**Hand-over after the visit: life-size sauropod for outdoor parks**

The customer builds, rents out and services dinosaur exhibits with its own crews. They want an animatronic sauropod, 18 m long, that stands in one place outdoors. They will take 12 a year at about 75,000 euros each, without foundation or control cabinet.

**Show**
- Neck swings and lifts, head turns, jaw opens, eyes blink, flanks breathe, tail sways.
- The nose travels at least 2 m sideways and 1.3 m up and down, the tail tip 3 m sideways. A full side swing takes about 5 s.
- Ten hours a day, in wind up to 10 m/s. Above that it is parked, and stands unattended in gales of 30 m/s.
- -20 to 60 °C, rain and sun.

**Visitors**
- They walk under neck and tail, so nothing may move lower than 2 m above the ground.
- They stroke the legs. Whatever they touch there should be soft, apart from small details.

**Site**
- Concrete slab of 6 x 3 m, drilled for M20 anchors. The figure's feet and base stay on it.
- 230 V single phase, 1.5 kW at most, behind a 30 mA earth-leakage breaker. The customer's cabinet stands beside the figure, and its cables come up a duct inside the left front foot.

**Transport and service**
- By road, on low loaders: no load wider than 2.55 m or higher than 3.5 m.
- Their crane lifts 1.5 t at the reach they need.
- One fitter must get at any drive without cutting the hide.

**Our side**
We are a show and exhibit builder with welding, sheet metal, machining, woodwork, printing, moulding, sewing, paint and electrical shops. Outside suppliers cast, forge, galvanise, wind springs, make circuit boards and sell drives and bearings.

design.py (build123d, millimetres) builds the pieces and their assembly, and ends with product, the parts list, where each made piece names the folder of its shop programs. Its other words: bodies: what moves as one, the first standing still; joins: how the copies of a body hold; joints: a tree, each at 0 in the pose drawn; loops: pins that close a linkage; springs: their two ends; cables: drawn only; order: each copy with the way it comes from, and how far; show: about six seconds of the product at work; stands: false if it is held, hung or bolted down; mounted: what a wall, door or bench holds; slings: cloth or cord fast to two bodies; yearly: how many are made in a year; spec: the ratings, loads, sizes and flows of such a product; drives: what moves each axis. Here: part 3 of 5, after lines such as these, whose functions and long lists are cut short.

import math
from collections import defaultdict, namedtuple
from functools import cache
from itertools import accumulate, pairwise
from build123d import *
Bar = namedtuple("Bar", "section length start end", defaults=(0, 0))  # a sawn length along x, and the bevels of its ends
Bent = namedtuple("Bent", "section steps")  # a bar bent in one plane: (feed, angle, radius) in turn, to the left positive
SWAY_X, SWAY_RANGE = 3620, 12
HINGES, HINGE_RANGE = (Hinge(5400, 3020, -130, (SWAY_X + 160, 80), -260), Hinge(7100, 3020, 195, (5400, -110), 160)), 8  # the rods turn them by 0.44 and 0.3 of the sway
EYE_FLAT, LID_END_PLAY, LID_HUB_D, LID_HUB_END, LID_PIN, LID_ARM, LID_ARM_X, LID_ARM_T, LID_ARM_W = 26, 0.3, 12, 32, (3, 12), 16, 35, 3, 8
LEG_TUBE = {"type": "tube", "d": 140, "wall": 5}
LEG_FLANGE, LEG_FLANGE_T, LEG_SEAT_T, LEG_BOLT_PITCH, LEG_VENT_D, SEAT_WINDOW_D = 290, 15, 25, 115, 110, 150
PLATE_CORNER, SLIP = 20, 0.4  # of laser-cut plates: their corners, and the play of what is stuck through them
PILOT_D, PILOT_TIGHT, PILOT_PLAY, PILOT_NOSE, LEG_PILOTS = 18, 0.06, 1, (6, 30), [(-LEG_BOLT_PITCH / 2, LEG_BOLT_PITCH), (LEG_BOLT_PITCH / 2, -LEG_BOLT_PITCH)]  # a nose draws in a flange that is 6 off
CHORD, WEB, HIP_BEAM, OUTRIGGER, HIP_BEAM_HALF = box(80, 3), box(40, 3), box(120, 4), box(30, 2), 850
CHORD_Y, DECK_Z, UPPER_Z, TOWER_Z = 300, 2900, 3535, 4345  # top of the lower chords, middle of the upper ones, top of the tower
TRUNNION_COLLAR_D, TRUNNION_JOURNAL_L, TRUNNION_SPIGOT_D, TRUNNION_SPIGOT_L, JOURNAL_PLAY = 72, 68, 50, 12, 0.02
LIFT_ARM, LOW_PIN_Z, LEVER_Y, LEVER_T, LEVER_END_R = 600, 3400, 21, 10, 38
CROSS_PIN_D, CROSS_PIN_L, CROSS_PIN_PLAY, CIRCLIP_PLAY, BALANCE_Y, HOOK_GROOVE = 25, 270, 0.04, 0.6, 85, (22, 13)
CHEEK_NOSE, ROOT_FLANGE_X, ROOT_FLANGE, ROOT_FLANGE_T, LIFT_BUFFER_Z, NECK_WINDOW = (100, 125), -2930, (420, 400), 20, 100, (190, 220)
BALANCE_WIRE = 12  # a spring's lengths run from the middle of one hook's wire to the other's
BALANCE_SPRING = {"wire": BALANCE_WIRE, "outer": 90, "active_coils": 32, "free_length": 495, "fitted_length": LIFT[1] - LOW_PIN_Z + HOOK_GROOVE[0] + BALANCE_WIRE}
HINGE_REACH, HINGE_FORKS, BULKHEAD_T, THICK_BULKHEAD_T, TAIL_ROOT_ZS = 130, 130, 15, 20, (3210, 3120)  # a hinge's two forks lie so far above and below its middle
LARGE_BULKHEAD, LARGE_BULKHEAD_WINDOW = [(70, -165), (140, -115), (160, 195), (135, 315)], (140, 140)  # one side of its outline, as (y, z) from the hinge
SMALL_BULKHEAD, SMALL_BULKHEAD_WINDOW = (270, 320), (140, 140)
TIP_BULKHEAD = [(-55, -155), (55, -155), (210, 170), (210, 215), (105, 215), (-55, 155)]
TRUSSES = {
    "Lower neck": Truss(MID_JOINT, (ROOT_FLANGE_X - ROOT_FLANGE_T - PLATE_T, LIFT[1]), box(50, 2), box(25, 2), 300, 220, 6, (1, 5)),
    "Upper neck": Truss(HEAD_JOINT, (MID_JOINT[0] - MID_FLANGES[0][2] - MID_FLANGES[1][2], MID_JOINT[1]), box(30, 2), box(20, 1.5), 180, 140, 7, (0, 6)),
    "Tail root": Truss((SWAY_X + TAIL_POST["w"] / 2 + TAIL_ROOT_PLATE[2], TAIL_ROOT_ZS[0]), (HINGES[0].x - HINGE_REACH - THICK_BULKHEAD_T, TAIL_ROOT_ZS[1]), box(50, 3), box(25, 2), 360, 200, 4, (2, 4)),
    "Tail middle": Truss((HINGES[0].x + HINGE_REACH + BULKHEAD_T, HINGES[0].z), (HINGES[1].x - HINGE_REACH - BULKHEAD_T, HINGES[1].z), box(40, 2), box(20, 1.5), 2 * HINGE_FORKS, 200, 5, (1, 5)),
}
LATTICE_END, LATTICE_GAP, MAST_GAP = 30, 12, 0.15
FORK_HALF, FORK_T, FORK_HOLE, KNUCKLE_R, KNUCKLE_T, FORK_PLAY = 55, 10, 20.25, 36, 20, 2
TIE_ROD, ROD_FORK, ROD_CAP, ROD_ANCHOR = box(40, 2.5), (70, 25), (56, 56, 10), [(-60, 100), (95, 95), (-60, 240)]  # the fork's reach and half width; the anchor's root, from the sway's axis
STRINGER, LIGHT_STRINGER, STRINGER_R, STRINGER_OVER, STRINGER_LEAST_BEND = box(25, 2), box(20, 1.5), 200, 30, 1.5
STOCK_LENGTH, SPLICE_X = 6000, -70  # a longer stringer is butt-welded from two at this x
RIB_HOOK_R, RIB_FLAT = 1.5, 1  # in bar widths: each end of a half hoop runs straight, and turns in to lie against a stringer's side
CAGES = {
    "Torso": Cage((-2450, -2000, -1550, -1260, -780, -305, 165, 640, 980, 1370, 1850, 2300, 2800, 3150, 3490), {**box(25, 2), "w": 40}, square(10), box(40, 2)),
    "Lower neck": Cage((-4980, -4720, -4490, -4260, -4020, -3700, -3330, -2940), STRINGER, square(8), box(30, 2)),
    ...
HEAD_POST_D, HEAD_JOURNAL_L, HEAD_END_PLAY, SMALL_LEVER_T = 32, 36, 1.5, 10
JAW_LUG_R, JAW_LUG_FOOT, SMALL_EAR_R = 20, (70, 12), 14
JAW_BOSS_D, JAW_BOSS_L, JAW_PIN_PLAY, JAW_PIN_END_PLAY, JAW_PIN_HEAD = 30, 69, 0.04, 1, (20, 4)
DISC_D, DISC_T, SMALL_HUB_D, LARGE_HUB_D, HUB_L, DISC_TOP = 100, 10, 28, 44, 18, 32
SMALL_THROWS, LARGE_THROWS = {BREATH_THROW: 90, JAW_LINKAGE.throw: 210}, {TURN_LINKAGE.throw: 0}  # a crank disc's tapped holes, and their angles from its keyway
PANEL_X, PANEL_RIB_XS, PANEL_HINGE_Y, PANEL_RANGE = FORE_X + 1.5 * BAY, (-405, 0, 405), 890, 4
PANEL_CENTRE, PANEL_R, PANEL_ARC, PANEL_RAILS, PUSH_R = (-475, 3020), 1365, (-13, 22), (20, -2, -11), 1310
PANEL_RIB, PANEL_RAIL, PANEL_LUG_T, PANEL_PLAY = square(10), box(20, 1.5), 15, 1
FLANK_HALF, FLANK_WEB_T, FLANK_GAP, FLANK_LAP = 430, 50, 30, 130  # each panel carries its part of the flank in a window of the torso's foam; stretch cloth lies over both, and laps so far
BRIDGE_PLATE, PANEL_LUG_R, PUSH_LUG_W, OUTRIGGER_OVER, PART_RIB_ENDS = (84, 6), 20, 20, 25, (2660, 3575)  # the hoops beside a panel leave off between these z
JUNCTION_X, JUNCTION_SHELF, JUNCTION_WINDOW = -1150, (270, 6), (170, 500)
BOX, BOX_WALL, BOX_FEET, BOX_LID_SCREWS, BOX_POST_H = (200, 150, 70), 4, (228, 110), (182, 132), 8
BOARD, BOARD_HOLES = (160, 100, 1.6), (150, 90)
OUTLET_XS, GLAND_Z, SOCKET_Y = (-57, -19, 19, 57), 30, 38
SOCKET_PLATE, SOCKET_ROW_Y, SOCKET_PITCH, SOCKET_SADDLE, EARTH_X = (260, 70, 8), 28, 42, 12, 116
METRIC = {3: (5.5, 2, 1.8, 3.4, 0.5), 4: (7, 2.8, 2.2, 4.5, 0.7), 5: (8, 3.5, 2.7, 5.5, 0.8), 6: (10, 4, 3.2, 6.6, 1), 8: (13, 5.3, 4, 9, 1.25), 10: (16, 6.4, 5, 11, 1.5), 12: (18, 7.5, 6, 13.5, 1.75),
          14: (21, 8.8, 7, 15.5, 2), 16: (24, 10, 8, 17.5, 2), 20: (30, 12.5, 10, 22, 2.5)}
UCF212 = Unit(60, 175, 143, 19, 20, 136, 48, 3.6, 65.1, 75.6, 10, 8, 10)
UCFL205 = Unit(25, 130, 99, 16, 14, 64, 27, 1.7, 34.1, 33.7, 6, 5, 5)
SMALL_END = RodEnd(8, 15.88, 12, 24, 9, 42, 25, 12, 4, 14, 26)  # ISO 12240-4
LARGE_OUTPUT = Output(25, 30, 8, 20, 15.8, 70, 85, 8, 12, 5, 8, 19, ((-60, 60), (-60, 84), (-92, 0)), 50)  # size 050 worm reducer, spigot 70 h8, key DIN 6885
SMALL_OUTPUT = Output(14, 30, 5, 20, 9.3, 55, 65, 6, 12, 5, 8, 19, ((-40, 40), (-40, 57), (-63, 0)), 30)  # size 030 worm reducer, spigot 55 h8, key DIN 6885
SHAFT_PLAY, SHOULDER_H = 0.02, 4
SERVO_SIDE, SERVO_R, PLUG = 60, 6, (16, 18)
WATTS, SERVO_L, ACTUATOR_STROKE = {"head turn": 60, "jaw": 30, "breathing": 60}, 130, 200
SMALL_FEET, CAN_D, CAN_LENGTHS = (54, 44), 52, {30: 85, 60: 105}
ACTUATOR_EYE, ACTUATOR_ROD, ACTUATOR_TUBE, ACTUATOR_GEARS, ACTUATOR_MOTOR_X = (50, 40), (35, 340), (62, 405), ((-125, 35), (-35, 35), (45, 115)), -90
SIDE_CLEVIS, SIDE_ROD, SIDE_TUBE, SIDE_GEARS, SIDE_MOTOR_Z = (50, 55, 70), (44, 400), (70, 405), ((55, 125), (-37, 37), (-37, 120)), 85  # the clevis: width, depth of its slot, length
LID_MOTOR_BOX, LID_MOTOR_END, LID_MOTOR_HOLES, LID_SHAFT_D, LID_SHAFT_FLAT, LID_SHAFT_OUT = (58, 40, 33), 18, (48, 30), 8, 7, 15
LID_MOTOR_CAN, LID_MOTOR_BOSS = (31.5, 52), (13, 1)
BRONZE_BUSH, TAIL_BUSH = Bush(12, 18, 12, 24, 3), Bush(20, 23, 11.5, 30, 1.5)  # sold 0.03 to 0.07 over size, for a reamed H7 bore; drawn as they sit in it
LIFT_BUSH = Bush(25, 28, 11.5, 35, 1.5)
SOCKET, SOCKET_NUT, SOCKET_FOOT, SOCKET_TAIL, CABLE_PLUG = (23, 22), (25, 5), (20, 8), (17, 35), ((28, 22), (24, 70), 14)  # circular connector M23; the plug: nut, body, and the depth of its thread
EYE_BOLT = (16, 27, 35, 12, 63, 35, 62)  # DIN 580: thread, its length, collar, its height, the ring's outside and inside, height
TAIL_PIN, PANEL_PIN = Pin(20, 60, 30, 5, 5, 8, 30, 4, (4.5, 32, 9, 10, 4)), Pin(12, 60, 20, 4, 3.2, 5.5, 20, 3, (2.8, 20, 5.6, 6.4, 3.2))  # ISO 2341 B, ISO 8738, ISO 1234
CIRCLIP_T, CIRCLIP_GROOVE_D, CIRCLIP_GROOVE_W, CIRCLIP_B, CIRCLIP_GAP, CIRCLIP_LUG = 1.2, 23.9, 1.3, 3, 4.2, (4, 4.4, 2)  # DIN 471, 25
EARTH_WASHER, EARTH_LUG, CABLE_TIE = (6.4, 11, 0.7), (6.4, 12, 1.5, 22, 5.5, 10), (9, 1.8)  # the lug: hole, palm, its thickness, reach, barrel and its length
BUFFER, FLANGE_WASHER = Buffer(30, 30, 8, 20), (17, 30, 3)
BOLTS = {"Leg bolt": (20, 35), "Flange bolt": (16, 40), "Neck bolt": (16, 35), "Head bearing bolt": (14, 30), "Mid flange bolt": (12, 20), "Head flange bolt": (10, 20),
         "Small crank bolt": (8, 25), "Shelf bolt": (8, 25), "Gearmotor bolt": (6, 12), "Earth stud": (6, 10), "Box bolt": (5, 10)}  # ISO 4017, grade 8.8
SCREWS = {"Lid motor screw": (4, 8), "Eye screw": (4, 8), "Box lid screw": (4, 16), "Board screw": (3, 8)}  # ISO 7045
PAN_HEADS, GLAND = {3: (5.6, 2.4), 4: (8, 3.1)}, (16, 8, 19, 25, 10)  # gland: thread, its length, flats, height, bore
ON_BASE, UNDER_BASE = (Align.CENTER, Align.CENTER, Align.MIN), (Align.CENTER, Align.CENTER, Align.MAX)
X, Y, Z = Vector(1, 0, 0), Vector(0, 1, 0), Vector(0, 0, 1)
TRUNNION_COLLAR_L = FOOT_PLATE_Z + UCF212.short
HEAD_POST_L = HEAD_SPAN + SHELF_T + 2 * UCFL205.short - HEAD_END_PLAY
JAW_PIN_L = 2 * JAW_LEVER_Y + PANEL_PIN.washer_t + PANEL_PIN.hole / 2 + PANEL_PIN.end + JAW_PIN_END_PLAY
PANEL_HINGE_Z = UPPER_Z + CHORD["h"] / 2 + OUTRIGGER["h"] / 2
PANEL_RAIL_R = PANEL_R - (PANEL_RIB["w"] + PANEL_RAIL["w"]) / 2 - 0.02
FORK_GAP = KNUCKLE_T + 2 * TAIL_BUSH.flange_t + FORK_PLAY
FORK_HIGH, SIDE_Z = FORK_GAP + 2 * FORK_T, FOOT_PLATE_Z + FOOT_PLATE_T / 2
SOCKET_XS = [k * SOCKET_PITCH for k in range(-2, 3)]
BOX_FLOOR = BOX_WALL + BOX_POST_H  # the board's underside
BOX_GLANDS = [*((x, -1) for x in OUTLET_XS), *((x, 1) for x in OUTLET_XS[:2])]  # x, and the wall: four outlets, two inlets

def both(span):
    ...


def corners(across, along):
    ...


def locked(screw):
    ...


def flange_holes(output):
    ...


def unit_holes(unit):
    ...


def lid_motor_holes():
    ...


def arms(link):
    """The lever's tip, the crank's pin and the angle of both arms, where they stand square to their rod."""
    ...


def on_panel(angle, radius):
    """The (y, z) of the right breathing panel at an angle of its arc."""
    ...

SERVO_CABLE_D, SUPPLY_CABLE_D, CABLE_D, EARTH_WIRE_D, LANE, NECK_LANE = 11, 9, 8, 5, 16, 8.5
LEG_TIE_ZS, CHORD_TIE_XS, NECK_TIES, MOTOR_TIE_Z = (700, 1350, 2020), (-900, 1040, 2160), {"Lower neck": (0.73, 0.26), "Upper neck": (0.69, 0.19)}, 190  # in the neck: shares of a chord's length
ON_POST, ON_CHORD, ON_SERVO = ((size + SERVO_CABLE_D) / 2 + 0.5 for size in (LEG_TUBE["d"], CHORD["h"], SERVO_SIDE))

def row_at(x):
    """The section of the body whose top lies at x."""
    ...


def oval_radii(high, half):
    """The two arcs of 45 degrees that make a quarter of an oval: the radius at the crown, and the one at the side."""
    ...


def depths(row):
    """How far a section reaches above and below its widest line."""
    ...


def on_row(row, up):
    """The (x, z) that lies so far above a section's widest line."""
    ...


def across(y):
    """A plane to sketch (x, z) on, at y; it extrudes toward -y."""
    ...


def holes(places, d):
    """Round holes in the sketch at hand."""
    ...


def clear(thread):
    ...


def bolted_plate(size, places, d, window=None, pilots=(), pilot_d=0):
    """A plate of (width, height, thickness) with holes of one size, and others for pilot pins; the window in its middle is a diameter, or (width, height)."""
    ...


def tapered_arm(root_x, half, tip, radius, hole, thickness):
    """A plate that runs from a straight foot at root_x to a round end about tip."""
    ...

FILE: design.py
def make_large_bulkhead():
    with BuildPart() as plate:
        with BuildSketch():
            Polygon(*LARGE_BULKHEAD, *[(-y, z) for y, z in LARGE_BULKHEAD[::-1]], align=None)
            RectangleRounded(*LARGE_BULKHEAD_WINDOW, 2 * PLATE_CORNER, mode=Mode.SUBTRACT)
        extrude(amount=THICK_BULKHEAD_T)
    return plate.part


def make_small_bulkhead():
    return bolted_plate((*SMALL_BULKHEAD, BULKHEAD_T), [], 0, SMALL_BULKHEAD_WINDOW)


def make_tip_bulkhead():
    with BuildPart() as plate:
        with BuildSketch():
            Polygon(*TIP_BULKHEAD, align=None)
        extrude(amount=THICK_BULKHEAD_T)
    return plate.part


def make_fork_plate():
    return tapered_arm(-HINGE_REACH, FORK_HALF, 0, KNUCKLE_R, FORK_HOLE, FORK_T)


def make_rod_fork():
    return tapered_arm(-ROD_FORK[0], ROD_FORK[1] + 1, 0, ROD_FORK[1], FORK_HOLE, FORK_T)


def make_rod_cap():
    return bolted_plate(ROD_CAP, [], 0)


def make_rod_anchor():
    """It laps under the tail's deck plate, beside the bearing; its origin lies on the sway's axis."""
    tip = Vector(HINGES[0].anchor[0] - SWAY_X, HINGES[0].anchor[1])
    with BuildPart() as plate:
        with BuildSketch():
            Polygon(*ROD_ANCHOR[:2], *(tuple(tip + X.rotate(Axis.Z, angle) * KNUCKLE_R)[:2] for angle in (225, 60)), ROD_ANCHOR[2], align=None)
            with Locations(tip):
                Circle(KNUCKLE_R)
            holes([tip], TAIL_BUSH.outside)
        extrude(amount=KNUCKLE_T)
    return plate.part


def make_knuckle():
    return tapered_arm(HINGE_REACH, KNUCKLE_R + 4, 0, KNUCKLE_R, TAIL_BUSH.outside, KNUCKLE_T)


def make_lever_knuckle():
    """The lower knuckle of the first hinge, with the lever for its tie rod. Its foot spans the bulkhead, and backs both lower chords."""
    tip = Vector(0, HINGES[0].lever)
    with BuildPart() as plate:
        with BuildSketch():
            SlotCenterPoint(tip / 2, tip, 2 * KNUCKLE_R)
            Polygon(X.rotate(Axis.Z, 120) * KNUCKLE_R, tip, tip + X.rotate(Axis.Z, -45) * KNUCKLE_R, *((HINGE_REACH, y) for y in both(SMALL_BULKHEAD[0] / 2)), align=None)
            holes([(0, 0), tip], TAIL_BUSH.outside)
        extrude(amount=KNUCKLE_T)
    return plate.part


def make_panel_lug():
    """From the hinge, at the origin, to the end of the panel's top rail."""
    reach = math.dist((PANEL_HINGE_Y, PANEL_HINGE_Z), on_panel(PANEL_RAILS[0], PANEL_RAIL_R))
    with BuildPart() as lug:
        with BuildSketch():
            SlotCenterPoint((reach / 2, 0), (reach, 0), 2 * PANEL_LUG_R + 10)
            holes([(0, 0)], BRONZE_BUSH.outside)
        extrude(amount=PANEL_LUG_T)
    return lug.part


def make_push_lug():
    return tapered_arm(PANEL_RAIL_R - PANEL_RAIL["w"] / 2 - PUSH_R, PUSH_LUG_W / 2 + 5, 0, SMALL_EAR_R, SMALL_END.d, SMALL_LEVER_T)


def make_bridge_plate():
    return bolted_plate((2 * CHORD_Y + 40, *BRIDGE_PLATE), corners(*SMALL_FEET), clear(SMALL_OUTPUT.screw))


def make_junction_shelf():
    return bolted_plate((JUNCTION_SHELF[0], 2 * CHORD_Y + 40, JUNCTION_SHELF[1]), corners(*BOX_FEET), BOLTS["Box bolt"][0], JUNCTION_WINDOW)


def make_socket_plate():
    """For five sockets and an earth stud. Its straight edge, at y = 0, is welded to a chord, or its saddle to a leg's post."""
    with BuildPart() as plate:
        with BuildSketch():
            Rectangle(*SOCKET_PLATE[:2], align=(Align.CENTER, Align.MIN))
            holes([(0, SOCKET_PLATE[1] - SOCKET_SADDLE + LEG_TUBE["d"] / 2)], LEG_TUBE["d"] + 0.2)
            holes([(x, SOCKET_ROW_Y) for x in SOCKET_XS], SOCKET_FOOT[0])
            holes([(EARTH_X, SOCKET_ROW_Y)], BOLTS["Earth stud"][0])
        extrude(amount=SOCKET_PLATE[2])
    return plate.part


# ======== Turned pieces ========
def turned(outline):
    """What an outline of (radius, z) gives when it is turned about z."""
    with BuildPart() as part:
        with BuildSketch(Plane.XZ):
            Polygon(*outline, align=None)
        revolve(axis=Axis.Z)
    return part.part


def trunnion_outline():
    journal, collar, spigot, top = (UCF212.bore - JOURNAL_PLAY) / 2, TRUNNION_COLLAR_D / 2, TRUNNION_SPIGOT_D / 2, TRUNNION_COLLAR_L + TRUNNION_JOURNAL_L
    return [(0, -TRUNNION_SPIGOT_L), (spigot - 1, -TRUNNION_SPIGOT_L), (spigot, 1 - TRUNNION_SPIGOT_L), (spigot, 0), (collar, 0), (collar, TRUNNION_COLLAR_L),
            (journal, TRUNNION_COLLAR_L), (journal, top - 2), (journal - 2, top), (0, top)]


def make_trunnion():
    return turned(trunnion_outline())  # its journal fits a UCF212 unit


def head_post_outline():
    journal, post, top = (UCFL205.bore - JOURNAL_PLAY) / 2, HEAD_POST_D / 2, HEAD_POST_L + HEAD_JOURNAL_L
    lower = [(0, -HEAD_JOURNAL_L), (journal - 1, -HEAD_JOURNAL_L), (journal, 1 - HEAD_JOURNAL_L), (journal, 0), (post, 0)]
    return [*lower, (post, HEAD_POST_L), (journal, HEAD_POST_L), (journal, top - 1), (journal - 1, top), (0, top)]


def make_head_post():
    return turned(head_post_outline())  # its journals fit UCFL205 units


def cross_pin_grooves():
    """Each groove of one half: diameter, from, to. The first takes a circlip, the second a spring's hook."""
    clip = LEVER_Y + LEVER_T + LIFT_BUSH.flange_t + CIRCLIP_PLAY
    return [(CIRCLIP_GROOVE_D, clip, clip + CIRCLIP_GROOVE_W), (HOOK_GROOVE[0], BALANCE_Y - HOOK_GROOVE[1] / 2, BALANCE_Y + HOOK_GROOVE[1] / 2)]


def make_cross_pin():
    radius = (CROSS_PIN_D - CROSS_PIN_PLAY) / 2
    half = [point for d, near, far in cross_pin_grooves() for point in ((radius, near), (d / 2, near), (d / 2, far), (radius, far))]
    half += [(radius, CROSS_PIN_L / 2 - 1), (radius - 1, CROSS_PIN_L / 2), (0, CROSS_PIN_L / 2)]
    return turned([*((r, -z) for r, z in half[::-1]), *half])


def disc_outline(output, disc_d, disc_t, hub_d, hub_l):
    bore, top = output.d / 2, hub_l + disc_t
    return [(bore, 0.5), (bore + 0.5, 0), (hub_d / 2 - 1, 0), (hub_d / 2, 1), (hub_d / 2, hub_l), (disc_d / 2, hub_l), (disc_d / 2, top - 1), (disc_d / 2 - 1, top), (bore, top)]


def crank_disc(output, sizes, thread, throws):
    """Its hub stands on z = 0; the keyway, to DIN 6885, lies toward x, and the set screw across from it."""
    blank = turned(disc_outline(output, *sizes))
    with BuildPart() as disc:
        add(blank)
        Box(output.keyway, output.key_w, 4 * output.top, align=(Align.MIN, Align.CENTER, Align.CENTER), mode=Mode.SUBTRACT)
        with Locations((0, 0, output.grub_z - SHOULDER_H)):
            Cylinder(output.grub / 2, sizes[2], rotation=(0, -90, 0), align=ON_BASE, mode=Mode.SUBTRACT)
        for throw, angle in throws.items():
            with PolarLocations(throw, 1, angle):
                Cylinder(thread / 2, 4 * output.top, mode=Mode.SUBTRACT)
    return disc.part


LARGE_DISC, SMALL_DISC = ((DISC_D, DISC_T, hub_d, HUB_L) for hub_d in (LARGE_HUB_D, SMALL_HUB_D))


def make_large_crank_disc():
    return crank_disc(LARGE_OUTPUT, LARGE_DISC, SMALL_END.d, LARGE_THROWS)


def make_small_crank_disc():
    return crank_disc(SMALL_OUTPUT, SMALL_DISC, SMALL_END.d, SMALL_THROWS)


def sleeve(bore, outside, length):
    with BuildPart() as part:
        with BuildSketch():
            Circle(outside / 2)
            Circle(bore / 2, mode=Mode.SUBTRACT)
        extrude(amount=length)
    return part.part


def pilot_outline():
    """The shank is pressed into a seat below z = 0, and passes a flange; then comes the nose."""
    radius, (tip, nose) = (PILOT_D + PILOT_TIGHT) / 2, PILOT_NOSE
    return [(0, -ROOT_FLANGE_T), (radius - 1, -ROOT_FLANGE_T), (radius, 1 - ROOT_FLANGE_T), (radius, LEG_FLANGE_T), (tip / 2, LEG_FLANGE_T + nose), (0, LEG_FLANGE_T + nose)]


def make_pilot_pin():
    return turned(pilot_outline())


def make_small_spacer():
    return sleeve(SMALL_END.d + 0.2, SMALL_END.spacer_d, SMALL_END.spacer_h)


def make_jaw_boss():
    return sleeve(BRONZE_BUSH.outside, JAW_BOSS_D, JAW_BOSS_L)


def jaw_pin_outline():
    shank, head = (BRONZE_BUSH.bore - JAW_PIN_PLAY) / 2, JAW_PIN_HEAD[0] / 2
    return [(0, -JAW_PIN_L), (shank - 1, -JAW_PIN_L), (shank, 1 - JAW_PIN_L), (shank, 0), (head, 0), (head, JAW_PIN_HEAD[1]), (0, JAW_PIN_HEAD[1])]


def make_jaw_pin():
    blank = turned(jaw_pin_outline())
    with BuildPart() as pin:
        add(blank)
        with Locations((0, 0, PANEL_PIN.end - JAW_PIN_L)):
            Cylinder(PANEL_PIN.hole / 2, 2 * PANEL_PIN.d, rotation=(90, 0, 0), mode=Mode.SUBTRACT)
    return pin.part


def coil(spring):
    """An extension spring as the room it fills from hook to hook; its coils and hooks are not drawn."""
    return sleeve(spring["outer"] - 2 * spring["wire"], spring["outer"], spring["fitted_length"])


def make_balance_spring():
    room, reach = coil(BALANCE_SPRING), (HOOK_GROOVE[0] + BALANCE_WIRE) / 2
    with BuildPart() as spring:
        add(room)
        with Locations(*[(0, 0, z) for z in (reach, BALANCE_SPRING["fitted_length"] - reach)]):  # the cross pins pass through its hooks
            Cylinder(reach + 1, 2 * BALANCE_SPRING["outer"], rotation=(90, 0, 0), mode=Mode.SUBTRACT)
    return spring.part


def make_fuse_board():
    with BuildPart() as board:
        with BuildSketch():
            RectangleRounded(*BOARD[:2], 3)
            holes(corners(*BOARD_HOLES), SCREWS["Board screw"][0] + 0.2)
        extrude(amount=BOARD[2])
    return board.part


# ======== Bought parts ========
def hexagon(thread, height):
    with BuildSketch() as flats:
        RegularPolygon(METRIC[thread][0] / 2, 6, major_radius=False)
    return extrude(flats.sketch, height)


def shank(d, length):
    tip = min(0.6, 0.12 * d)
    return turned([(0, -length), (d / 2 - tip, -length), (d / 2, tip - length), (d / 2, 0), (0, 0)])


def bolt(d, length):
    parts = hexagon(d, METRIC[d][1]), shank(d, length)
    with BuildPart() as part:
        add(parts)
    return part.part


def pan_screw(d, length):
    (across, high), threaded = PAN_HEADS[d], shank(d, length)
    head = turned([(0, 0), (across / 2, 0), (across / 2, 0.45 * high), (0.3 * across, high), (0, high)])
    with BuildPart() as screw:
        add([head, threaded])
        with Locations((0, 0, high)):
            for angle in (0, 90):
                Box(d, d / 5, high, rotation=(0, 0, angle), mode=Mode.SUBTRACT)
    return screw.part


def set_screw(d, length):
    threaded = shank(d, length)
    with BuildPart() as screw:
        add(threaded)
        with BuildSketch():
            RegularPolygon(d / 4, 6, major_radius=False)
        extrude(amount=-min(0.5 * length, 0.78 * d), mode=Mode.SUBTRACT)
    return screw.part


def thin_nut(d):
    blank = hexagon(d, METRIC[d][2])
    with BuildPart() as nut:
        add(blank)
        Cylinder(d / 2, 2 * d, mode=Mode.SUBTRACT)
    return nut.part


def bearing_housing(unit):
    """With its outer ring, as it is bolted on z = 0."""
    with BuildPart() as housing:
        with BuildSketch():
            if unit is UCF212:
                RectangleRounded(unit.side, unit.side, (unit.side - unit.bolts) / 2)
            else:
                SlotOverall(unit.side, unit.side - unit.bolts, rotation=90)
                Polygon((unit.hub_d / 2, 0), (0, unit.side / 2 - 2), (-unit.hub_d / 2, 0), (0, 2 - unit.side / 2), align=None)
                Circle(unit.hub_d / 2 + 2)
            holes(unit_holes(unit), unit.hole)
        extrude(amount=unit.flange)
        Cylinder(unit.hub_d / 2 - 2, unit.hub, align=ON_BASE)
        Cylinder(unit.rim / 2 + 0.05, 3 * unit.hub, mode=Mode.SUBTRACT)
    return housing.part


def grub_ways(unit):
    """A plane for each of an inner ring's two grub screws, on the shaft's axis and looking out."""
    return [Plane((0, 0, unit.short + unit.length - unit.grub_end), Z, X.rotate(Axis.Z, angle)) for angle in (120, 240)]


def bearing_ring(unit):
    with BuildPart() as ring:
        with BuildSketch(Plane.XY.offset(unit.short)):
            Circle(unit.rim / 2)
            Circle(unit.bore / 2, mode=Mode.SUBTRACT)
        extrude(amount=unit.length)
        with Locations(*grub_ways(unit)):
            Cylinder(unit.grub / 2, unit.rim, align=ON_BASE, mode=Mode.SUBTRACT)
    return ring.part


def rod_end_body(end):
    pitch, neck = METRIC[end.d][4], -(end.ball + end.eye) / 4
    stud = turned([(0, -end.length), (end.d / 2 - 0.7 * pitch, -end.length), (end.d / 2, pitch - end.length), (end.d / 2, end.thread - end.length),
                   (0.56 * end.d, -end.eye / 2 - pitch), (0.58 * end.d, neck), (0, neck)])
    with BuildPart() as body:
        Cylinder(end.eye / 2, end.eye_w, rotation=(90, 0, 0))
        fillet(body.edges().filter_by(GeomType.CIRCLE), 0.15 * end.eye_w)
        add(stud)
        with Locations((0, end.eye_w / 2, 0), (0, -end.eye_w / 2, 0)):
            Cylinder(0.35 * end.ball + 0.15 * end.eye, 0.1 * end.eye_w, rotation=(90, 0, 0), mode=Mode.SUBTRACT)
        Sphere(end.ball / 2 + 0.03, mode=Mode.SUBTRACT)
    return body.part

def rod_end_ball(end):
    with BuildPart() as ball:
        Sphere(end.ball / 2)
        Box(end.ball, end.ball_w, end.ball, mode=Mode.INTERSECT)
        Cylinder(end.d / 2, end.ball_w, rotation=(90, 0, 0), mode=Mode.SUBTRACT)
    return ball.part


def flanged_bush(bush):
    """The flange's shoulder lies on z = 0, and the rest goes down."""
    inside, outside, foot = bush.bore / 2 + 0.02, bush.outside / 2, bush.flange_t - bush.length
    return turned([(inside, foot), (outside, foot), (outside, 0), (bush.flange_d / 2, 0), (bush.flange_d / 2, bush.flange_t), (inside, bush.flange_t)])


def clevis_pin(pin):
    blank = turned([(0, -pin.length), (pin.d / 2 - 1.2, -pin.length), (pin.d / 2, 3 - pin.length), (pin.d / 2, 0), (pin.head_d / 2, 0), (pin.head_d / 2, pin.head_h), (0, pin.head_h)])
    with BuildPart() as part:
        add(blank)
        with Locations((0, 0, pin.end - pin.length)):
            Cylinder(pin.hole / 2, 2 * pin.d, rotation=(90, 0, 0), mode=Mode.SUBTRACT)
    return part.part


def split_pin(pin):
    """As opened: its eye stands on z = 0, and its legs part along x behind the pin."""
    wire, length, eye_w, eye_h, longer = pin.split
    gap, opened = 0.01 * wire, math.radians(60)
    inside, middle = (eye_w - wire) / 2 + gap, eye_h - eye_w / 2
    foot_r = (middle**2 + gap**2 - inside**2) / (2 * (inside - gap))
    x, z = (foot_r + gap) * inside / (foot_r + inside), foot_r * middle / (foot_r + inside)
    with BuildPart() as part:
        for way, leg_l in ((1, length + longer), (-1, length)):
            with BuildSketch() as section:
                Circle(wire / 2)
                with Locations((way * (gap - wire), 0)):
                    Rectangle(2 * wire, 2 * wire, mode=Mode.SUBTRACT)
            knee, tail = (way * (gap + wire - wire * math.cos(opened)), -pin.d - wire * math.sin(opened)), leg_l - pin.d - wire * opened
            with BuildLine(Plane.XZ) as leg:
                Line((way * gap, 0), (way * gap, -pin.d))
                TangentArc((way * gap, -pin.d), knee, tangent=(0, -1))
                Line(knee, (knee[0] + way * tail * math.sin(opened), knee[1] - tail * math.cos(opened)))
            sweep(section.sketch, path=leg.line)
        with BuildLine(Plane.XZ) as eye_line:
            foot = TangentArc((-gap, 0), (-x, z), tangent=(0, 1))
            eye = TangentArc((-x, z), (x, z), tangent=foot % 1)
            TangentArc((x, z), (gap, 0), tangent=eye % 1)
        sweep(section.sketch, path=eye_line.line)
    return part.part


def make_circlip():
    inner, (lug_w, lug_h, hole) = CIRCLIP_GROOVE_D / 2, CIRCLIP_LUG
    lugs = (CIRCLIP_GAP + lug_w) / 2
    with BuildPart() as clip:
        with BuildSketch() as flat:
            with Locations((0, 0.2 * CIRCLIP_B)):
                Circle(inner + 0.8 * CIRCLIP_B)
            with Locations((-lugs, -0.6 * inner), (lugs, -0.6 * inner)):
                Rectangle(lug_w, inner + lug_h, align=(Align.CENTER, Align.MAX))
            Circle(inner + lug_h, mode=Mode.INTERSECT)
            Circle(inner, mode=Mode.SUBTRACT)
            Rectangle(CIRCLIP_GAP, inner + 2 * lug_h, align=(Align.CENTER, Align.MAX), mode=Mode.SUBTRACT)
            fillet(flat.vertices(), 0.15 * CIRCLIP_B)
            holes([(x, -math.sqrt((inner + lug_h - hole) ** 2 - lugs**2)) for x in (-lugs, lugs)], hole)
        extrude(amount=CIRCLIP_T)
    return clip.part


def rubber_buffer(sizes):
    stud = shank(sizes.stud, sizes.stud_l)
    with BuildPart() as buffer:
        Cylinder(sizes.d / 2, sizes.h, align=ON_BASE)
        add(stud)
    return buffer.part


def make_buffer():
    return rubber_buffer(BUFFER)


def make_flange_washer():
    return sleeve(*FLANGE_WASHER)


def make_lift_bush():
    return flanged_bush(LIFT_BUSH)


def make_lid_pin():
    d, length = LID_PIN
    with BuildPart() as pin:
        Cylinder(d / 2, length, align=ON_BASE)
        chamfer(pin.edges().filter_by(GeomType.CIRCLE), d / 10)
    return pin.part


def make_lifting_eye():
    d, length, collar, rise, outer, inner, height = EYE_BOLT
    wire, threaded = (outer - inner) / 2, shank(d, length)
    with BuildPart() as part:
        add(threaded)
        Cylinder(collar / 2, 0.45 * rise, align=ON_BASE)
        with Locations((0, 0, 0.45 * rise)):
            Cone(0.49 * collar, 0.28 * wire, 0.55 * rise, align=ON_BASE)
        with Locations((0, 0, height - outer / 2)):
            Torus(outer / 2 - wire / 2, wire / 2, rotation=(90, 0, 0))
    return part.part


def block(spans):
    """A box from its spans in x, y and z, added to the part at hand."""
    with Locations(tuple(low for low, high in spans)):
        Box(*(high - low for low, high in spans), align=Align.MIN)


def reducer_face(output):
    """A reducer's spigot and tapped holes on z = 0, and the bore of its output."""
    Cylinder(output.spigot / 2, SHOULDER_H - 1, align=ON_BASE)
    Cylinder(output.d * 0.65 + 0.1, SHOULDER_H, align=ON_BASE, mode=Mode.SUBTRACT)
    Cylinder(output.d / 2 + 0.05, 400, mode=Mode.SUBTRACT)
    with Locations(*flange_holes(output)):
        Cylinder(output.screw / 2, output.tapped, align=UNDER_BASE, mode=Mode.SUBTRACT)


def can_plug(output, watts):
    """Where the cable enters a gearmotor; it comes along x."""
    return Vector(output.body[0][0] - CAN_LENGTHS[watts] - PLUG[1], output.worm_y, output.body[2][0] / 2)


def small_feet():
    return [(x, SMALL_OUTPUT.body[1][1], SMALL_OUTPUT.body[2][0] / 2 + z) for x, z in corners(*SMALL_FEET)]


def worm_gearmotor(output, watts, on_feet=False):
    with BuildPart() as case:
        block(output.body)
        fillet(case.edges().filter_by(Axis.Z), 5)
        with Locations(Plane(can_plug(output, watts), Y, X)):
            Cylinder(PLUG[0] / 2, PLUG[1], align=ON_BASE)
            with Locations((0, 0, PLUG[1])):
                Cylinder(CAN_D / 2, CAN_LENGTHS[watts] + 5, align=ON_BASE)
        reducer_face(output)
        if on_feet:
            with Locations(*[Plane(foot, X, Y) for foot in small_feet()]):
                Cylinder(SMALL_OUTPUT.screw / 2, SMALL_OUTPUT.tapped, align=UNDER_BASE, mode=Mode.SUBTRACT)
    return case.part


def reducer_output(output, both=False):
    """The keyed shaft, whose shoulder takes the crank disc; both: it stands out at either side."""
    depth = -output.body[2][0]
    with BuildPart() as shaft:
        Cylinder((output.d - SHAFT_PLAY) / 2, output.top, align=ON_BASE)
        chamfer(shaft.edges().group_by(Axis.Z)[-1], 0.5)
        with Locations((0, 0, 0.1)):
            Cylinder(output.d * 0.65, SHOULDER_H - 0.1, align=ON_BASE)
        with Locations((0, 0, output.top - 2)):
            Box(output.keyway - 0.3, output.key_w - SHAFT_PLAY, output.key_l, align=(Align.MIN, Align.CENTER, Align.MAX))
        Cylinder((output.d - SHAFT_PLAY) / 2, depth, align=UNDER_BASE)
        if both:
            mirror(about=Plane.XY.offset(-depth / 2))
        else:
            with Locations((0, 0, -depth - 0.1)):
                Cylinder(output.d * 0.65, SHOULDER_H, align=UNDER_BASE)
            Cylinder((output.d - SHAFT_PLAY) / 2, depth + 1, align=UNDER_BASE)
    return shaft.part


def actuator_eye():
    """An eye about y at the origin, through all that the part at hand has there."""
    Cylinder(ACTUATOR_EYE[0] / 2, ACTUATOR_EYE[1], rotation=(90, 0, 0))
    Cylinder(CROSS_PIN_D / 2, 2 * ACTUATOR_EYE[1], rotation=(90, 0, 0), mode=Mode.SUBTRACT)


ACTUATOR_PLUG = Vector(ACTUATOR_MOTOR_X, 0, ACTUATOR_GEARS[2][1] + SERVO_L + PLUG[1])


def make_lift_actuator():
    (low, high), (tube_d, top) = ACTUATOR_GEARS[2], ACTUATOR_TUBE
    with BuildPart() as case:
        block(ACTUATOR_GEARS)
        fillet(case.edges().filter_by(Axis.Z), 15)
        Box(*ACTUATOR_EYE, low, align=ON_BASE)
        with Locations((0, 0, high)):
            Cylinder(tube_d / 2, top - high, align=ON_BASE)
            Cylinder(ACTUATOR_ROD[0] / 2 + 0.05, top, align=ON_BASE, mode=Mode.SUBTRACT)
        with BuildSketch(Plane((ACTUATOR_MOTOR_X, 0, high))):
            RectangleRounded(SERVO_SIDE, SERVO_SIDE, SERVO_R)
        extrude(amount=SERVO_L)
        with Locations(ACTUATOR_PLUG):
            Cylinder(PLUG[0] / 2, PLUG[1], align=UNDER_BASE)
        actuator_eye()
    return case.part


def make_lift_actuator_rod():
    with BuildPart() as rod:
        Cylinder(ACTUATOR_ROD[0] / 2, ACTUATOR_ROD[1], align=UNDER_BASE)
        actuator_eye()
    return rod.part


def clevis():
    """A fork for a pin along z at the origin, with its root toward x."""
    width, deep, length = SIDE_CLEVIS
    with BuildPart() as fork:
        Cylinder(width / 2, FORK_HIGH)
        block(((0, length), both(width / 2), both(FORK_HIGH / 2)))
        Box(2 * deep, 2 * width, FORK_GAP, mode=Mode.SUBTRACT)
        Cylinder(FORK_HOLE / 2, 2 * FORK_HIGH, mode=Mode.SUBTRACT)
    return fork.part


SIDE_PLUG = Vector(SIDE_GEARS[0][1] + SERVO_L + PLUG[1], 0, SIDE_MOTOR_Z)


def make_side_actuator():
    fork, front = clevis(), SIDE_GEARS[0][1]
    with BuildPart() as case:
        block(SIDE_GEARS)
        fillet(case.edges().filter_by(Axis.X), 15)
        add(fork)
        with BuildSketch(Plane.YZ.offset(front)):
            Circle(SIDE_TUBE[0] / 2)
        extrude(amount=SIDE_TUBE[1] - front)
        with BuildSketch(Plane.YZ.offset(SIDE_CLEVIS[2])):
            Circle(SIDE_ROD[0] / 2 + 0.05)
        extrude(amount=SIDE_TUBE[1], mode=Mode.SUBTRACT)
        with BuildSketch(Plane((front, 0, SIDE_MOTOR_Z), Y, X)):
            RectangleRounded(SERVO_SIDE, SERVO_SIDE, SERVO_R)
        extrude(amount=SERVO_L)
        with Locations(Plane(SIDE_PLUG, Y, X)):
            Cylinder(PLUG[0] / 2, PLUG[1], align=UNDER_BASE)
    return case.part


def make_side_actuator_rod():
    fork = clevis()
    with BuildPart() as rod:
        add(fork)
        with BuildSketch(Plane.YZ.offset(SIDE_CLEVIS[2])):
            Circle(SIDE_ROD[0] / 2)
        extrude(amount=SIDE_ROD[1] - SIDE_CLEVIS[2])
    return rod.part


LID_MOTOR_PLUG = Vector(LID_MOTOR_END - LID_MOTOR_BOX[0] - LID_MOTOR_CAN[1], 0, -LID_MOTOR_BOX[2] / 2)


def make_eyelid_motor():
    length, width, height = LID_MOTOR_BOX
    with BuildPart() as case:
        block(((LID_MOTOR_END - length, LID_MOTOR_END), (-width / 2, width / 2), (-height, 0)))
        fillet(case.edges().filter_by(Axis.Z), 3)
        with Locations(Plane(LID_MOTOR_PLUG, Y, X)):
            Cylinder(LID_MOTOR_CAN[0] / 2, LID_MOTOR_CAN[1], align=ON_BASE)
        Cylinder(LID_MOTOR_BOSS[0] / 2, LID_MOTOR_BOSS[1], align=ON_BASE)
        Cylinder(LID_SHAFT_D / 2 + 0.05, 3 * height, mode=Mode.SUBTRACT)
        with Locations(*lid_motor_holes()):
            Cylinder(2, 6, align=UNDER_BASE, mode=Mode.SUBTRACT)
    return case.part


def make_eyelid_motor_shaft():
    with BuildPart() as shaft:
        with Locations((0, 0, LID_SHAFT_OUT)):
            Cylinder(LID_SHAFT_D / 2, LID_MOTOR_BOX[2] + LID_SHAFT_OUT, align=UNDER_BASE)
        with Locations((LID_SHAFT_FLAT, 0, LID_SHAFT_OUT)):
            Box(LID_SHAFT_D, LID_SHAFT_D, 24, mode=Mode.SUBTRACT)
    return shaft.part


def gland_ways():
    return [Plane((x, wall * BOX[1] / 2, GLAND_Z), X, Y * wall) for x, wall in BOX_GLANDS]


def make_junction_box():
    length, width, height = BOX
    with BuildPart() as case:
        with BuildSketch():
            RectangleRounded(length, width, 8)
        extrude(amount=height)
        with BuildSketch():
            RectangleRounded(BOX_FEET[0] + 20, BOX_FEET[1] + 20, 8)
            holes(corners(*BOX_FEET), clear(BOLTS["Box bolt"][0]))
        extrude(amount=BOX_WALL)
        with BuildSketch(Plane.XY.offset(BOX_WALL)):
            RectangleRounded(length - 2 * BOX_WALL, width - 2 * BOX_WALL, 4)
            holes(corners(*BOX_LID_SCREWS), 16)
        extrude(amount=height, mode=Mode.SUBTRACT)
        with Locations(*[(x, y, BOX_FLOOR) for x, y in corners(*BOARD_HOLES)]):
            Cylinder(4, BOX_POST_H, align=UNDER_BASE)
            Cylinder(SCREWS["Board screw"][0] / 2, BOX_POST_H, align=UNDER_BASE, mode=Mode.SUBTRACT)
        with Locations(*[(x, y, height) for x, y in corners(*BOX_LID_SCREWS)]):
            Cylinder(SCREWS["Box lid screw"][0] / 2, 14, align=UNDER_BASE, mode=Mode.SUBTRACT)
        with Locations(*gland_ways()):
            Cylinder(GLAND[0] / 2, BOX_WALL, align=UNDER_BASE, mode=Mode.SUBTRACT)
    return case.part


def make_junction_box_lid():
    with BuildPart() as lid:
        with BuildSketch():
            RectangleRounded(*BOX[:2], 8)
            holes(corners(*BOX_LID_SCREWS), clear(SCREWS["Box lid screw"][0]))
        extrude(amount=BOX_WALL)
    return lid.part


def make_gland():
    thread, length, flats, height, bore = GLAND
    with BuildPart() as gland:
        with BuildSketch():
            RegularPolygon(flats / 2, 6, major_radius=False)
        extrude(amount=3.5)
        Cylinder(thread / 2, 2 * length)
        with Locations((0, 0, 5.5)):
            Cylinder(flats / 2 + 1.1, height - 5.5, align=ON_BASE)
        chamfer(gland.edges().group_by(Axis.Z)[-1], 3)
        Cylinder(bore / 2, 3 * height, mode=Mode.SUBTRACT)
    return gland.part


def socket():
    """It is screwed into a plate below z = 0; its keyed insert looks up, and its cable leaves through the gland in its tail."""
    with BuildPart() as shell:
        with BuildSketch():
            RegularPolygon(SOCKET_NUT[0] / 2, 6, major_radius=False)
        extrude(amount=SOCKET_NUT[1])
        Cylinder(SOCKET[0] / 2, SOCKET[1], align=ON_BASE)
        for d, length in (SOCKET_FOOT, SOCKET_TAIL):
            Cylinder(d / 2, length, align=UNDER_BASE)
        with Locations((0, 0, SOCKET[1])):
            Cylinder(SOCKET_TAIL[0] / 2, CABLE_PLUG[2], align=UNDER_BASE, mode=Mode.SUBTRACT)
    return shell.part


def make_panel_socket():
    return socket()


def make_base_connector():
    return socket()  # its plug, with the site's cable, is not drawn


def make_cable_plug():
    """Its coupling nut opens toward -z; the cable leaves through the gland at its top."""
    with BuildPart() as plug:
        for d, length in CABLE_PLUG[:2]:
            Cylinder(d / 2, length, align=ON_BASE)
        chamfer(plug.edges().group_by(Axis.Z)[-1], 4)
        Cylinder(SOCKET[0] / 2, CABLE_PLUG[2], align=ON_BASE, mode=Mode.SUBTRACT)
    return plug.part


def make_earth_washer():
    return sleeve(*EARTH_WASHER)


def make_earth_lug():
    hole, palm, thick, reach, barrel, length = EARTH_LUG
    with BuildPart() as lug:
        with BuildSketch():
            Circle(palm / 2)
            Rectangle(reach - length / 2, barrel, align=(Align.MIN, Align.CENTER))
            holes([(0, 0)], hole)
        extrude(amount=thick)
        with BuildSketch(Plane.YZ.offset(reach)):
            with Locations((0, barrel / 2 + thick / 2)):
                Circle(barrel / 2 + thick / 4)
        extrude(amount=-length)
    return lug.part


def box_rounds(w, h, r, **_):
    return [(x, y, r) for x, y in corners(w - 2 * r, h - 2 * r)]


def neck_lanes(name):
    """Where the three cables lie at the inner corner of a lattice's chord."""
    half = TRUSSES[name].chord["w"] / 2
    return [(half + (k + 0.5) * NECK_LANE, half + NECK_LANE / 2) for k in range(3)]


def cable_tie(rounds):
    """A strap drawn tight round these circles (x, y, radius)."""
    hulls = []
    for over in (CABLE_TIE[1], 0.03):
        with BuildSketch() as hull:
            with BuildLine():
                for x, y, radius in rounds:
                    CenterArc((x, y), radius + over, 0, 360)
            make_hull()
        hulls.append(hull.sketch)
    with BuildPart() as tie:
        extrude(hulls[0] - hulls[1], CABLE_TIE[0] / 2, both=True)
    return tie.part


def make_leg_cable_tie():
    return cable_tie([(0, 0, LEG_TUBE["d"] / 2), *((ON_POST, lane * LANE, SERVO_CABLE_D / 2) for lane in (-3, 2))])


def make_chord_cable_tie():
    return cable_tie([*box_rounds(**CHORD), (0, -ON_CHORD, SERVO_CABLE_D / 2)])


def make_motor_cable_tie():
    return cable_tie([*box_rounds(SERVO_SIDE, SERVO_SIDE, SERVO_R), (0, -ON_SERVO, SERVO_CABLE_D / 2)])


def neck_cable_tie(name):
    return cable_tie([*box_rounds(**TRUSSES[name].chord), *((x, y, CABLE_D / 2) for x, y in neck_lanes(name)[::2])])


def make_lower_neck_cable_tie():
    return neck_cable_tie("Lower neck")


def make_upper_neck_cable_tie():
    return neck_cable_tie("Upper neck")


def make_leg_bolt():
    return bolt(*BOLTS["Leg bolt"])


def make_flange_bolt():
    return bolt(*BOLTS["Flange bolt"])


def make_neck_bolt():
    return bolt(*BOLTS["Neck bolt"])


def make_head_bearing_bolt():
    return bolt(*BOLTS["Head bearing bolt"])


def make_mid_flange_bolt():
    return bolt(*BOLTS["Mid flange bolt"])


def make_head_flange_bolt():
    return bolt(*BOLTS["Head flange bolt"])


def make_small_crank_bolt():
    return bolt(*BOLTS["Small crank bolt"])


def make_shelf_bolt():
    return bolt(*BOLTS["Shelf bolt"])


def make_gearmotor_bolt():
    return bolt(*BOLTS["Gearmotor bolt"])


def make_earth_stud():
    return bolt(*BOLTS["Earth stud"])


def make_box_bolt():
    return bolt(*BOLTS["Box bolt"])


def make_lid_motor_screw():
    return pan_screw(*SCREWS["Lid motor screw"])


def make_eye_screw():
    return pan_screw(*SCREWS["Eye screw"])


def make_box_lid_screw():
    return pan_screw(*SCREWS["Box lid screw"])


def make_board_screw():
    return pan_screw(*SCREWS["Board screw"])


def make_large_bearing_housing():
    return bearing_housing(UCF212)


def make_large_bearing_ring():
    return bearing_ring(UCF212)


def make_large_grub_screw():
    return set_screw(UCF212.grub, UCF212.grub_l)


def make_large_clevis_pin():
    return clevis_pin(TAIL_PIN)


def make_large_split_pin():
    return split_pin(TAIL_PIN)


def make_large_washer():
    return sleeve(TAIL_PIN.d + 0.1, TAIL_PIN.washer_d, TAIL_PIN.washer_t)


def make_small_bearing_housing():
    return bearing_housing(UCFL205)


def make_small_bearing_ring():
    return bearing_ring(UCFL205)


def make_small_grub_screw():
    return set_screw(UCFL205.grub, UCFL205.grub_l)


def make_small_rod_end():
    return rod_end_body(SMALL_END)


def make_small_rod_end_ball():
    return rod_end_ball(SMALL_END)


def make_small_lock_nut():
    return thin_nut(SMALL_END.d)


def make_small_set_screw():
    return set_screw(SMALL_OUTPUT.grub, SMALL_OUTPUT.grub_l)


def make_small_clevis_pin():
    return clevis_pin(PANEL_PIN)


def make_small_split_pin():
    return split_pin(PANEL_PIN)


def make_small_washer():
    return sleeve(PANEL_PIN.d + 0.1, PANEL_PIN.washer_d, PANEL_PIN.washer_t)


def make_bronze_bush():
    return flanged_bush(BRONZE_BUSH)


def make_tail_bush():
    return flanged_bush(TAIL_BUSH)


def make_head_gearmotor():
    return worm_gearmotor(LARGE_OUTPUT, WATTS["head turn"])


def make_head_gearmotor_shaft():
    return reducer_output(LARGE_OUTPUT)


def make_jaw_gearmotor():
    return worm_gearmotor(SMALL_OUTPUT, WATTS["jaw"])


def make_jaw_gearmotor_shaft():
    return reducer_output(SMALL_OUTPUT)


def make_breathing_gearmotor():
    return worm_gearmotor(SMALL_OUTPUT, WATTS["breathing"], on_feet=True)


def make_breathing_gearmotor_shaft():
    return reducer_output(SMALL_OUTPUT, both=True)


# ======== Where each copy goes, in the order of assembly ========
PLACES, BODIES, BARS, BENT, RODS = defaultdict(list), defaultdict(list, frame=[]), {}, {}, {}
JOINS, JOINTS, LOOPS, SLINGS, SPRINGS, GROUPS, DRIVEN, PLUGS = [], [], [], [], [], [], {}, {}


def at(origin, z_dir=Z, x_dir=None):
    return Plane(origin=origin, z_dir=z_dir, **({"x_dir": x_dir} if x_dir else {})).location


def side(point, y=0):
    """A point of the side view, at y."""
    return Vector(point[0], y, point[1])


def side_on(point, y):
    """For a plate that is drawn in the side view; its thickness runs toward -y."""
    return at(side(point, y), -Y, X)


def facing(point, dx=0):
    """For an upright plate across the animal; its thickness runs toward +x."""
    return at(side(point) + X * dx, X, Y)


def spot(place, point=(0, 0, 0)):
    return (place * Pos(point)).position


def heading(place, way):
    return spot(place, way) - place.position


def figures(vector):
    return [round(value, 4) + 0.0 for value in vector]


class Bench:
    """A place of work: what is put here goes into one group, in turn. Places and ways are given in its frame."""

    def __init__(self, name, body, frame=Pos(), steps=None):
        self.name, self.body, self.frame, self.steps = name, body, frame, [] if steps is None else steps

    def within(self, frame=Pos(), body=None):
        """The same group, in another frame or for another body."""
        return Bench(self.name, body or self.body, self.frame * frame, self.steps)

    def aside(self, name, body=None):
        return Bench(name, body or self.body, self.frame)

    def point(self, point):
        return figures(spot(self.frame, point))

    def way(self, way):
        return figures(heading(self.frame, way).normalized())

    def copy(self, piece, place, body=None, **joins):
        PLACES[piece].append(self.frame * place)
        name = f"{piece}-{len(PLACES[piece])}"
        BODIES[body or self.body].append(name)
        JOINS.extend([name, other, kind] for kind, others in joins.items() for other in ([others] if isinstance(others, str) else others))
        return name

    def step(self, copies, way, travel=150, **words):
        """The copies come from a way, or along a path of several moves."""
        if not self.steps or way is None:
            motion = {}
        elif isinstance(way, list):
            motion = {"path": [figures(heading(self.frame, move)) for move in way]}
        else:
            motion = {"from": self.way(way), "travel": travel}
        self.steps.append({"put": copies, **motion, **words})
        return copies

    def put(self, piece, place, way, travel=150, body=None, **joins):
        return self.step([self.copy(piece, place, body, **joins)], way, travel)[0]

    def bring(self, other, way, travel=300):
        GROUPS.append({"group": other.name, "steps": other.steps})
        self.step(["@" + other.name], way, travel)

    def screw(self, piece, place, points, body=None, room=15):
        """Bolts at these points of a plane, driven against its z."""
        for point in points:
            seat = place * Pos(point)
            if piece == "Flange bolt":
                self.put("Flange washer", seat, heading(place, Z), room, body)
                seat *= Pos(0, 0, FLANGE_WASHER[2])
            self.put(locked(piece), seat, heading(place, Z), {**BOLTS, **SCREWS}[piece][1] + room, body)

    def bar(self, piece, section, start, end, way, cuts=(None, None), across=Y, weld=()):
        """A sawn length between two points; cuts: the normals of the faces that it meets there; across: square to its slant."""
        start, along = Vector(start), Vector(end) - Vector(start)
        way_along, up = along.normalized(), along.normalized().cross(across).normalized()
        bevels = [round(math.degrees(math.atan(-cut.dot(up) / cut.dot(way_along))), 3) + 0.0 if cut else 0 for cut in cuts]
        if section["type"] != "channel" and next(filter(None, bevels), 0) < 0:
            up, bevels = -up, [0 - bevel for bevel in bevels]
        BARS.setdefault(piece, Bar(section, round(along.length, 2), *bevels))
        return self.put(piece, at(start, up, way_along), way, weld=weld)

    def strap(self, piece, places, holder, body=None):
        """Cable ties round a copy."""
        self.step([self.copy(piece, place, body, tie=holder) for place in places], None, in_place="tied")

    def hinge(self, name, on, moves, point, axis, span=None, kind="hinge"):
        JOINTS.append({"name": name, "type": kind, "on": on, "moves": moves, "at": self.point(point), "axis": self.way(axis), **({"range": span} if span else {})})

    def loop(self, first, second, point, axis):
        LOOPS.append({"between": [first, second], "at": self.point(point), "axis": self.way(axis)})


# ---- Lattices and cages
def lattice(bench, name, plate):
    """Four chords from a plate, laced on each face. Gives the chords, and a foot, a way and a tie for each mast."""
    truss = TRUSSES[name]
    start, end = side(truss.start), side(truss.end)
    along, thick, web = (end - start).normalized(), truss.chord["w"], truss.web["w"]
    up, margin = along.cross(Y), (truss.depth + thick) / 2 * abs(along.Z / along.X) + LATTICE_END
    pitch, gap = ((end - start).length - 2 * margin) / truss.bays, 2 * web + LATTICE_GAP
    chords, feet = {}, []
    for i, j in corners(2, 2):
        shift = Y * (i * truss.width / 2) + Z * (j * truss.depth / 2 / along.X)
        chords[i, j] = bench.bar(f"{name} chord", truss.chord, start + shift, end + shift, Y * i, (X, X), weld=plate)

    def node(k):
        return start + along * (margin + k * pitch)

    for s in (-1, 1):
        faces = (("side", Y * s, truss.width, up, truss.depth, [chords[s, -1], chords[s, 1]]), ("plan", up * s, truss.depth, Y, truss.width, [chords[-1, s], chords[1, s]]))
        for word, out, apart, span, spread, pair in faces:
            for k in range(truss.bays):
                rise = span * ((spread - thick) / 2 * (-1) ** k)
                bench.bar(f"{name} {word} brace", truss.web, node(k) + along * gap + out * apart / 2 - rise, node(k + 1) - along * gap + out * apart / 2 + rise, out, (span, span), out, pair)
        for k in truss.masts:
            middle, reach = node(k) + up * (s * truss.depth / 2), Y * (truss.width - thick) / 2
            tie = bench.bar(f"{name} tie", truss.web, middle - reach, middle + reach, up * s, across=along, weld=[chords[-1, s], chords[1, s]])
            feet.append((middle + up * (s * web / 2), up * s, tie))
    return list(chords.values()), feet


def tie_to_lattice(bench, name, chord):
    """Cable ties round the lower left chord, once the whole neck is bolted together."""
    truss = TRUSSES[name]
    start, along = side(truss.start), side(truss.end) - side(truss.start)
    corner = Y * (-truss.width / 2) - Z * (truss.depth / 2 / along.normalized().X)
    bench.strap(f"{name} cable tie", [at(start + along * share + corner, along, Y) for share in NECK_TIES[name]], chord)


def turns(line):
    return [math.degrees(math.asin((b - a).normalized().cross((c - b).normalized()).dot(-Y))) for a, b, c in zip(line, line[1:], line[2:])]


def bent_along(piece, section, line, radius):
    """Notes a bar that follows a line of the side view with rounded corners, and gives its place."""
    angles = [round(angle, 3) for angle in turns(line)]
    cut = [0, *(radius * math.tan(math.radians(abs(angle) / 2)) for angle in angles), 0]
    BENT[piece] = Bent(section, [(round((b - a).length - cut[k] - cut[k + 1], 2), angle, radius) for k, ((a, b), angle) in enumerate(zip(pairwise(line), [*angles, 0]))])
    return at(line[0], -Y, line[1] - line[0])


def stringer_line(cage, way):
    """The ridge (1) or the keel (-1) of a cage, without the corners that are too slight to bend."""
    inset = (RIB_HOOK_R + 1) * cage.rib["w"] + cage.stringer["w"] / 2
    line = [side(on_row(row, way * (depths(row)[way < 0] - row[6] - inset))) for row in map(row_at, cage.stations)]
    while len(line) > 2 and min(map(abs, turns(line))) < STRINGER_LEAST_BEND:
        del line[1 + min(enumerate(turns(line)), key=lambda turn: abs(turn[1]))[0]]
    return [line[0] + (line[0] - line[1]).normalized() * STRINGER_OVER, *line[1:-1], line[-1] + (line[-1] - line[-2]).normalized() * STRINGER_OVER]


def meeting(line, start, way):
    """How far a line of the side view lies from a point along a way, and its normal there."""
    for a, b in pairwise(line):
        normal = (b - a).normalized().cross(Y)
        far = (a - start).dot(normal) / way.dot(normal)
        if 0 <= (start + way * far - a).dot(b - a) <= (b - a).dot(b - a):
            return far, normal
    raise ValueError("it passes the stringer's end")


def lengths_of(line):
    """A stringer's line, whole or in two that a stock length gives: a word for the name, the line, and the x that it serves."""
    if sum((b - a).length for a, b in pairwise(line)) < STOCK_LENGTH:
        return [("", line, (-math.inf, math.inf))]
    splice = Vector(SPLICE_X, 0, meeting(line, X * SPLICE_X, Z)[0])
    return [("front ", [*(p for p in line if p.X < SPLICE_X), splice], (-math.inf, SPLICE_X)), ("rear ", [splice, *(p for p in line if p.X > SPLICE_X)], (SPLICE_X, math.inf))]


def rib_oval(name, x):
    """A half hoop's middle and its way up; how far its oval reaches above, below and out, and at which y that oval begins."""
    cage, row = CAGES[name], row_at(x)
    middle, up, bar = side(on_row(row, 0)), (side(row) - side(row[2:])).normalized(), cage.rib["w"]
    above, below = (meeting(stringer_line(cage, way), middle, up * way)[0] + cage.stringer["w"] / 2 + RIB_HOOK_R * bar for way in (1, -1))
    begin = cage.stringer["h"] / 2 + (0.5 + RIB_HOOK_R + RIB_FLAT) * bar
    return middle, up, above, below, row[4] - row[6] - bar / 2 - begin, begin


def beside_panel(x):
    return abs(x - PANEL_X) < FLANK_HALF


def hoop_cage(bench, name, feet, struts=None):
    """Masts, ridge and keel, then the half hoops from either side. Gives the hoops of the left (-1) and the right (1)."""
    cage, stringers, ribs = CAGES[name], defaultdict(list), {}
    for word, way in (("ridge", 1), ("keel", -1)):
        line, masts = stringer_line(cage, way), []
        for k, (foot, up, holder) in enumerate((foot for foot in feet if foot[1].Z * way > 0), 1):
            far, normal = meeting(line, foot, up)
            if name in TRUSSES or struts:  # it stands on a tie, and lies against the stringer's side
                foot, far, normal = foot + Y * (cage.stringer["h"] + cage.mast["w"]) / 2, round(far + cage.stringer["w"] / 2), None
            else:
                far -= cage.stringer["w"] / 2 / abs(up.dot(normal)) + MAST_GAP
            masts.append((foot.X, bench.bar(f"{name} {word} mast {k}", cage.mast, foot, foot + up * far, up, (None, normal), weld=holder)))
        before = []
        for part, run, (low, high) in lengths_of(line):
            piece = f"{name} {part}{word}"
            before = [bench.put(piece, bent_along(piece, cage.stringer, run, STRINGER_R), Z * way + X * len(before), weld=[mast for x, mast in masts if low < x < high] + before)]
            for x in cage.stations:
                stringers[x] += before * (low < x < high)
    foot, hook, flat = cage.stringer["w"] + 4, RIB_HOOK_R * cage.rib["w"], RIB_FLAT * cage.rib["w"]
    for s in (-1, 1):
        ribs[s] = []
        for k, x in enumerate(cage.stations, 1):
            middle, up, above, below, half, _ = rib_oval(name, x)
            back, belly = ([round(r, 2) for r in oval_radii(high, half)] for high in (above, below))
            holders = stringers[x] + (struts or {}).get((x, s), [])[::-1]  # ridge, keel, upper and lower strut
            parts = [("rib", up, above, back, [(0, 45, r) for r in (back[1], *belly[::-1])] + [(flat, 90, hook), (foot, 0, 0)], holders)]
            if beside_panel(x):
                parts = [(word, way, high, radii, [(0, round(45 - math.degrees(math.asin(abs(z - middle.Z) / radii[1])), 1), radii[1])], holders[n::2])
                         for n, (word, way, high, radii, z) in enumerate((("back rib", up, above, back, PART_RIB_ENDS[1]), ("belly rib", -up, below, belly, PART_RIB_ENDS[0])))]
            for word, way, high, radii, rest, weld in parts:
                BENT[f"{name} {word} {k}"] = Bent(cage.rib, [(foot, 90, hook), (flat, 45, radii[0]), *rest])
                place = at(middle + way * (high - hook - foot) + Y * (s * (cage.stringer["h"] + cage.rib["w"]) / 2), way.cross(Y * s), way)
                ribs[s].append(bench.copy(f"{name} {word} {k}", place, weld=weld))
        bench.step(ribs[s], Y * s, 2 * row_at(cage.stations[0])[4] + 600)
    return ribs


# ---- Bearings, cranks and rods
def fit_bearing(bench, size, unit, place, turning):
    """A flanged unit over the end of its shaft: bolted to the plate, then locked with its grub screws."""
    bench.step([bench.copy(f"{size} bearing housing", place), bench.copy(f"{size} bearing ring", place, turning)], heading(place, Z), unit.length + 15)
    bench.screw("Flange bolt" if unit is UCF212 else "Head bearing bolt", place * Pos(0, 0, unit.flange), unit_holes(unit))
    for way in grub_ways(unit):
        seat = place * way.location * Pos(0, 0, (unit.bore - JOURNAL_PLAY) / 2 + unit.grub_l)
        bench.put(f"{size} grub screw", seat, heading(seat, Z), 25, turning)


def fit_disc(bench, size, output, shaft, crank):
    """A crank disc on the keyed shaft at this place, with its set screw."""
    bench.put(f"{size} crank disc", shaft * Pos(0, 0, SHOULDER_H), heading(shaft, Z), output.top + 5, crank)
    seat = shaft * at((SHAFT_PLAY / 2 - output.d / 2 - output.grub_l, 0, output.grub_z), -X)
    bench.put(locked("Small set screw"), seat, heading(seat, Z), 25, crank)


def fit_rod(bench, name, piece, pin, tip, axis, crank, lever, onward=()):
    """A push rod from a crank's face at pin to a lever's at tip, on spacers and bolts along axis."""
    end, body = SMALL_END, f"{name} rod"
    rod, lift, along = bench.aside(body, body), axis * (end.spacer_h + end.ball_w / 2), (tip - pin).normalized()
    RODS[piece] = end, round((tip - pin).length - 2 * end.rod_from, 2)
    rod.put(piece, at(pin + lift + along * end.rod_from, axis, along), None)
    for face, out, owner in ((pin, -along, crank), (tip, along, lever)):
        eye = at(face + lift, out, axis.cross(out))
        rod.put("Small lock nut", eye * Pos(0, 0, -end.rod_from), out, 30)
        rod.step([rod.copy("Small rod end", eye), rod.copy("Small rod end ball", eye, owner)], out, end.length)
        bench.put("Small spacer", at(face, axis), axis, 30, owner)
    bench.bring(rod, [axis * 40, *onward])
    for face, owner in ((pin, crank), (tip, lever)):
        bench.screw("Small crank bolt", at(face + axis * (end.spacer_h + end.ball_w), axis), [(0, 0)], owner)
    bench.hinge(body, crank, body, pin + lift, axis)
    bench.loop(body, lever, tip + lift, axis)


def fit_drive(bench, name, motor, output, link, lever, plate_t, turn=0, way=-Z):
    """A gearmotor under the plate on z = 0, whose crank and rod work the lever of a pivot at the origin."""
    crank, seat = f"{name} crank", Pos(*link.crank) * Rot(0, 0, turn)
    size, throws, screw = ("Large", LARGE_THROWS, "Shelf bolt") if output is LARGE_OUTPUT else ("Small", SMALL_THROWS, "Gearmotor bolt")
    tip, pin, angle = arms(link)
    shaft = Pos(*link.crank) * Rot(0, 0, angle - throws[link.throw])
    DRIVEN[name] = bench.step([bench.copy(motor, seat), bench.copy(f"{motor} shaft", shaft, crank)], way, output.top + 20)
    bench.screw(screw, seat * Pos(0, 0, plate_t), flange_holes(output))
    fit_disc(bench, size, output, shaft, crank)
    bench.hinge(crank, bench.body, crank, link.crank, Z)
    fit_rod(bench, name, f"{name.capitalize()} push rod", pin + Z * DISC_TOP, tip + Z * DISC_TOP, Z, crank, lever)
    PLUGS[name] = bench.frame * seat * at(can_plug(output, WATTS[name]), -X)
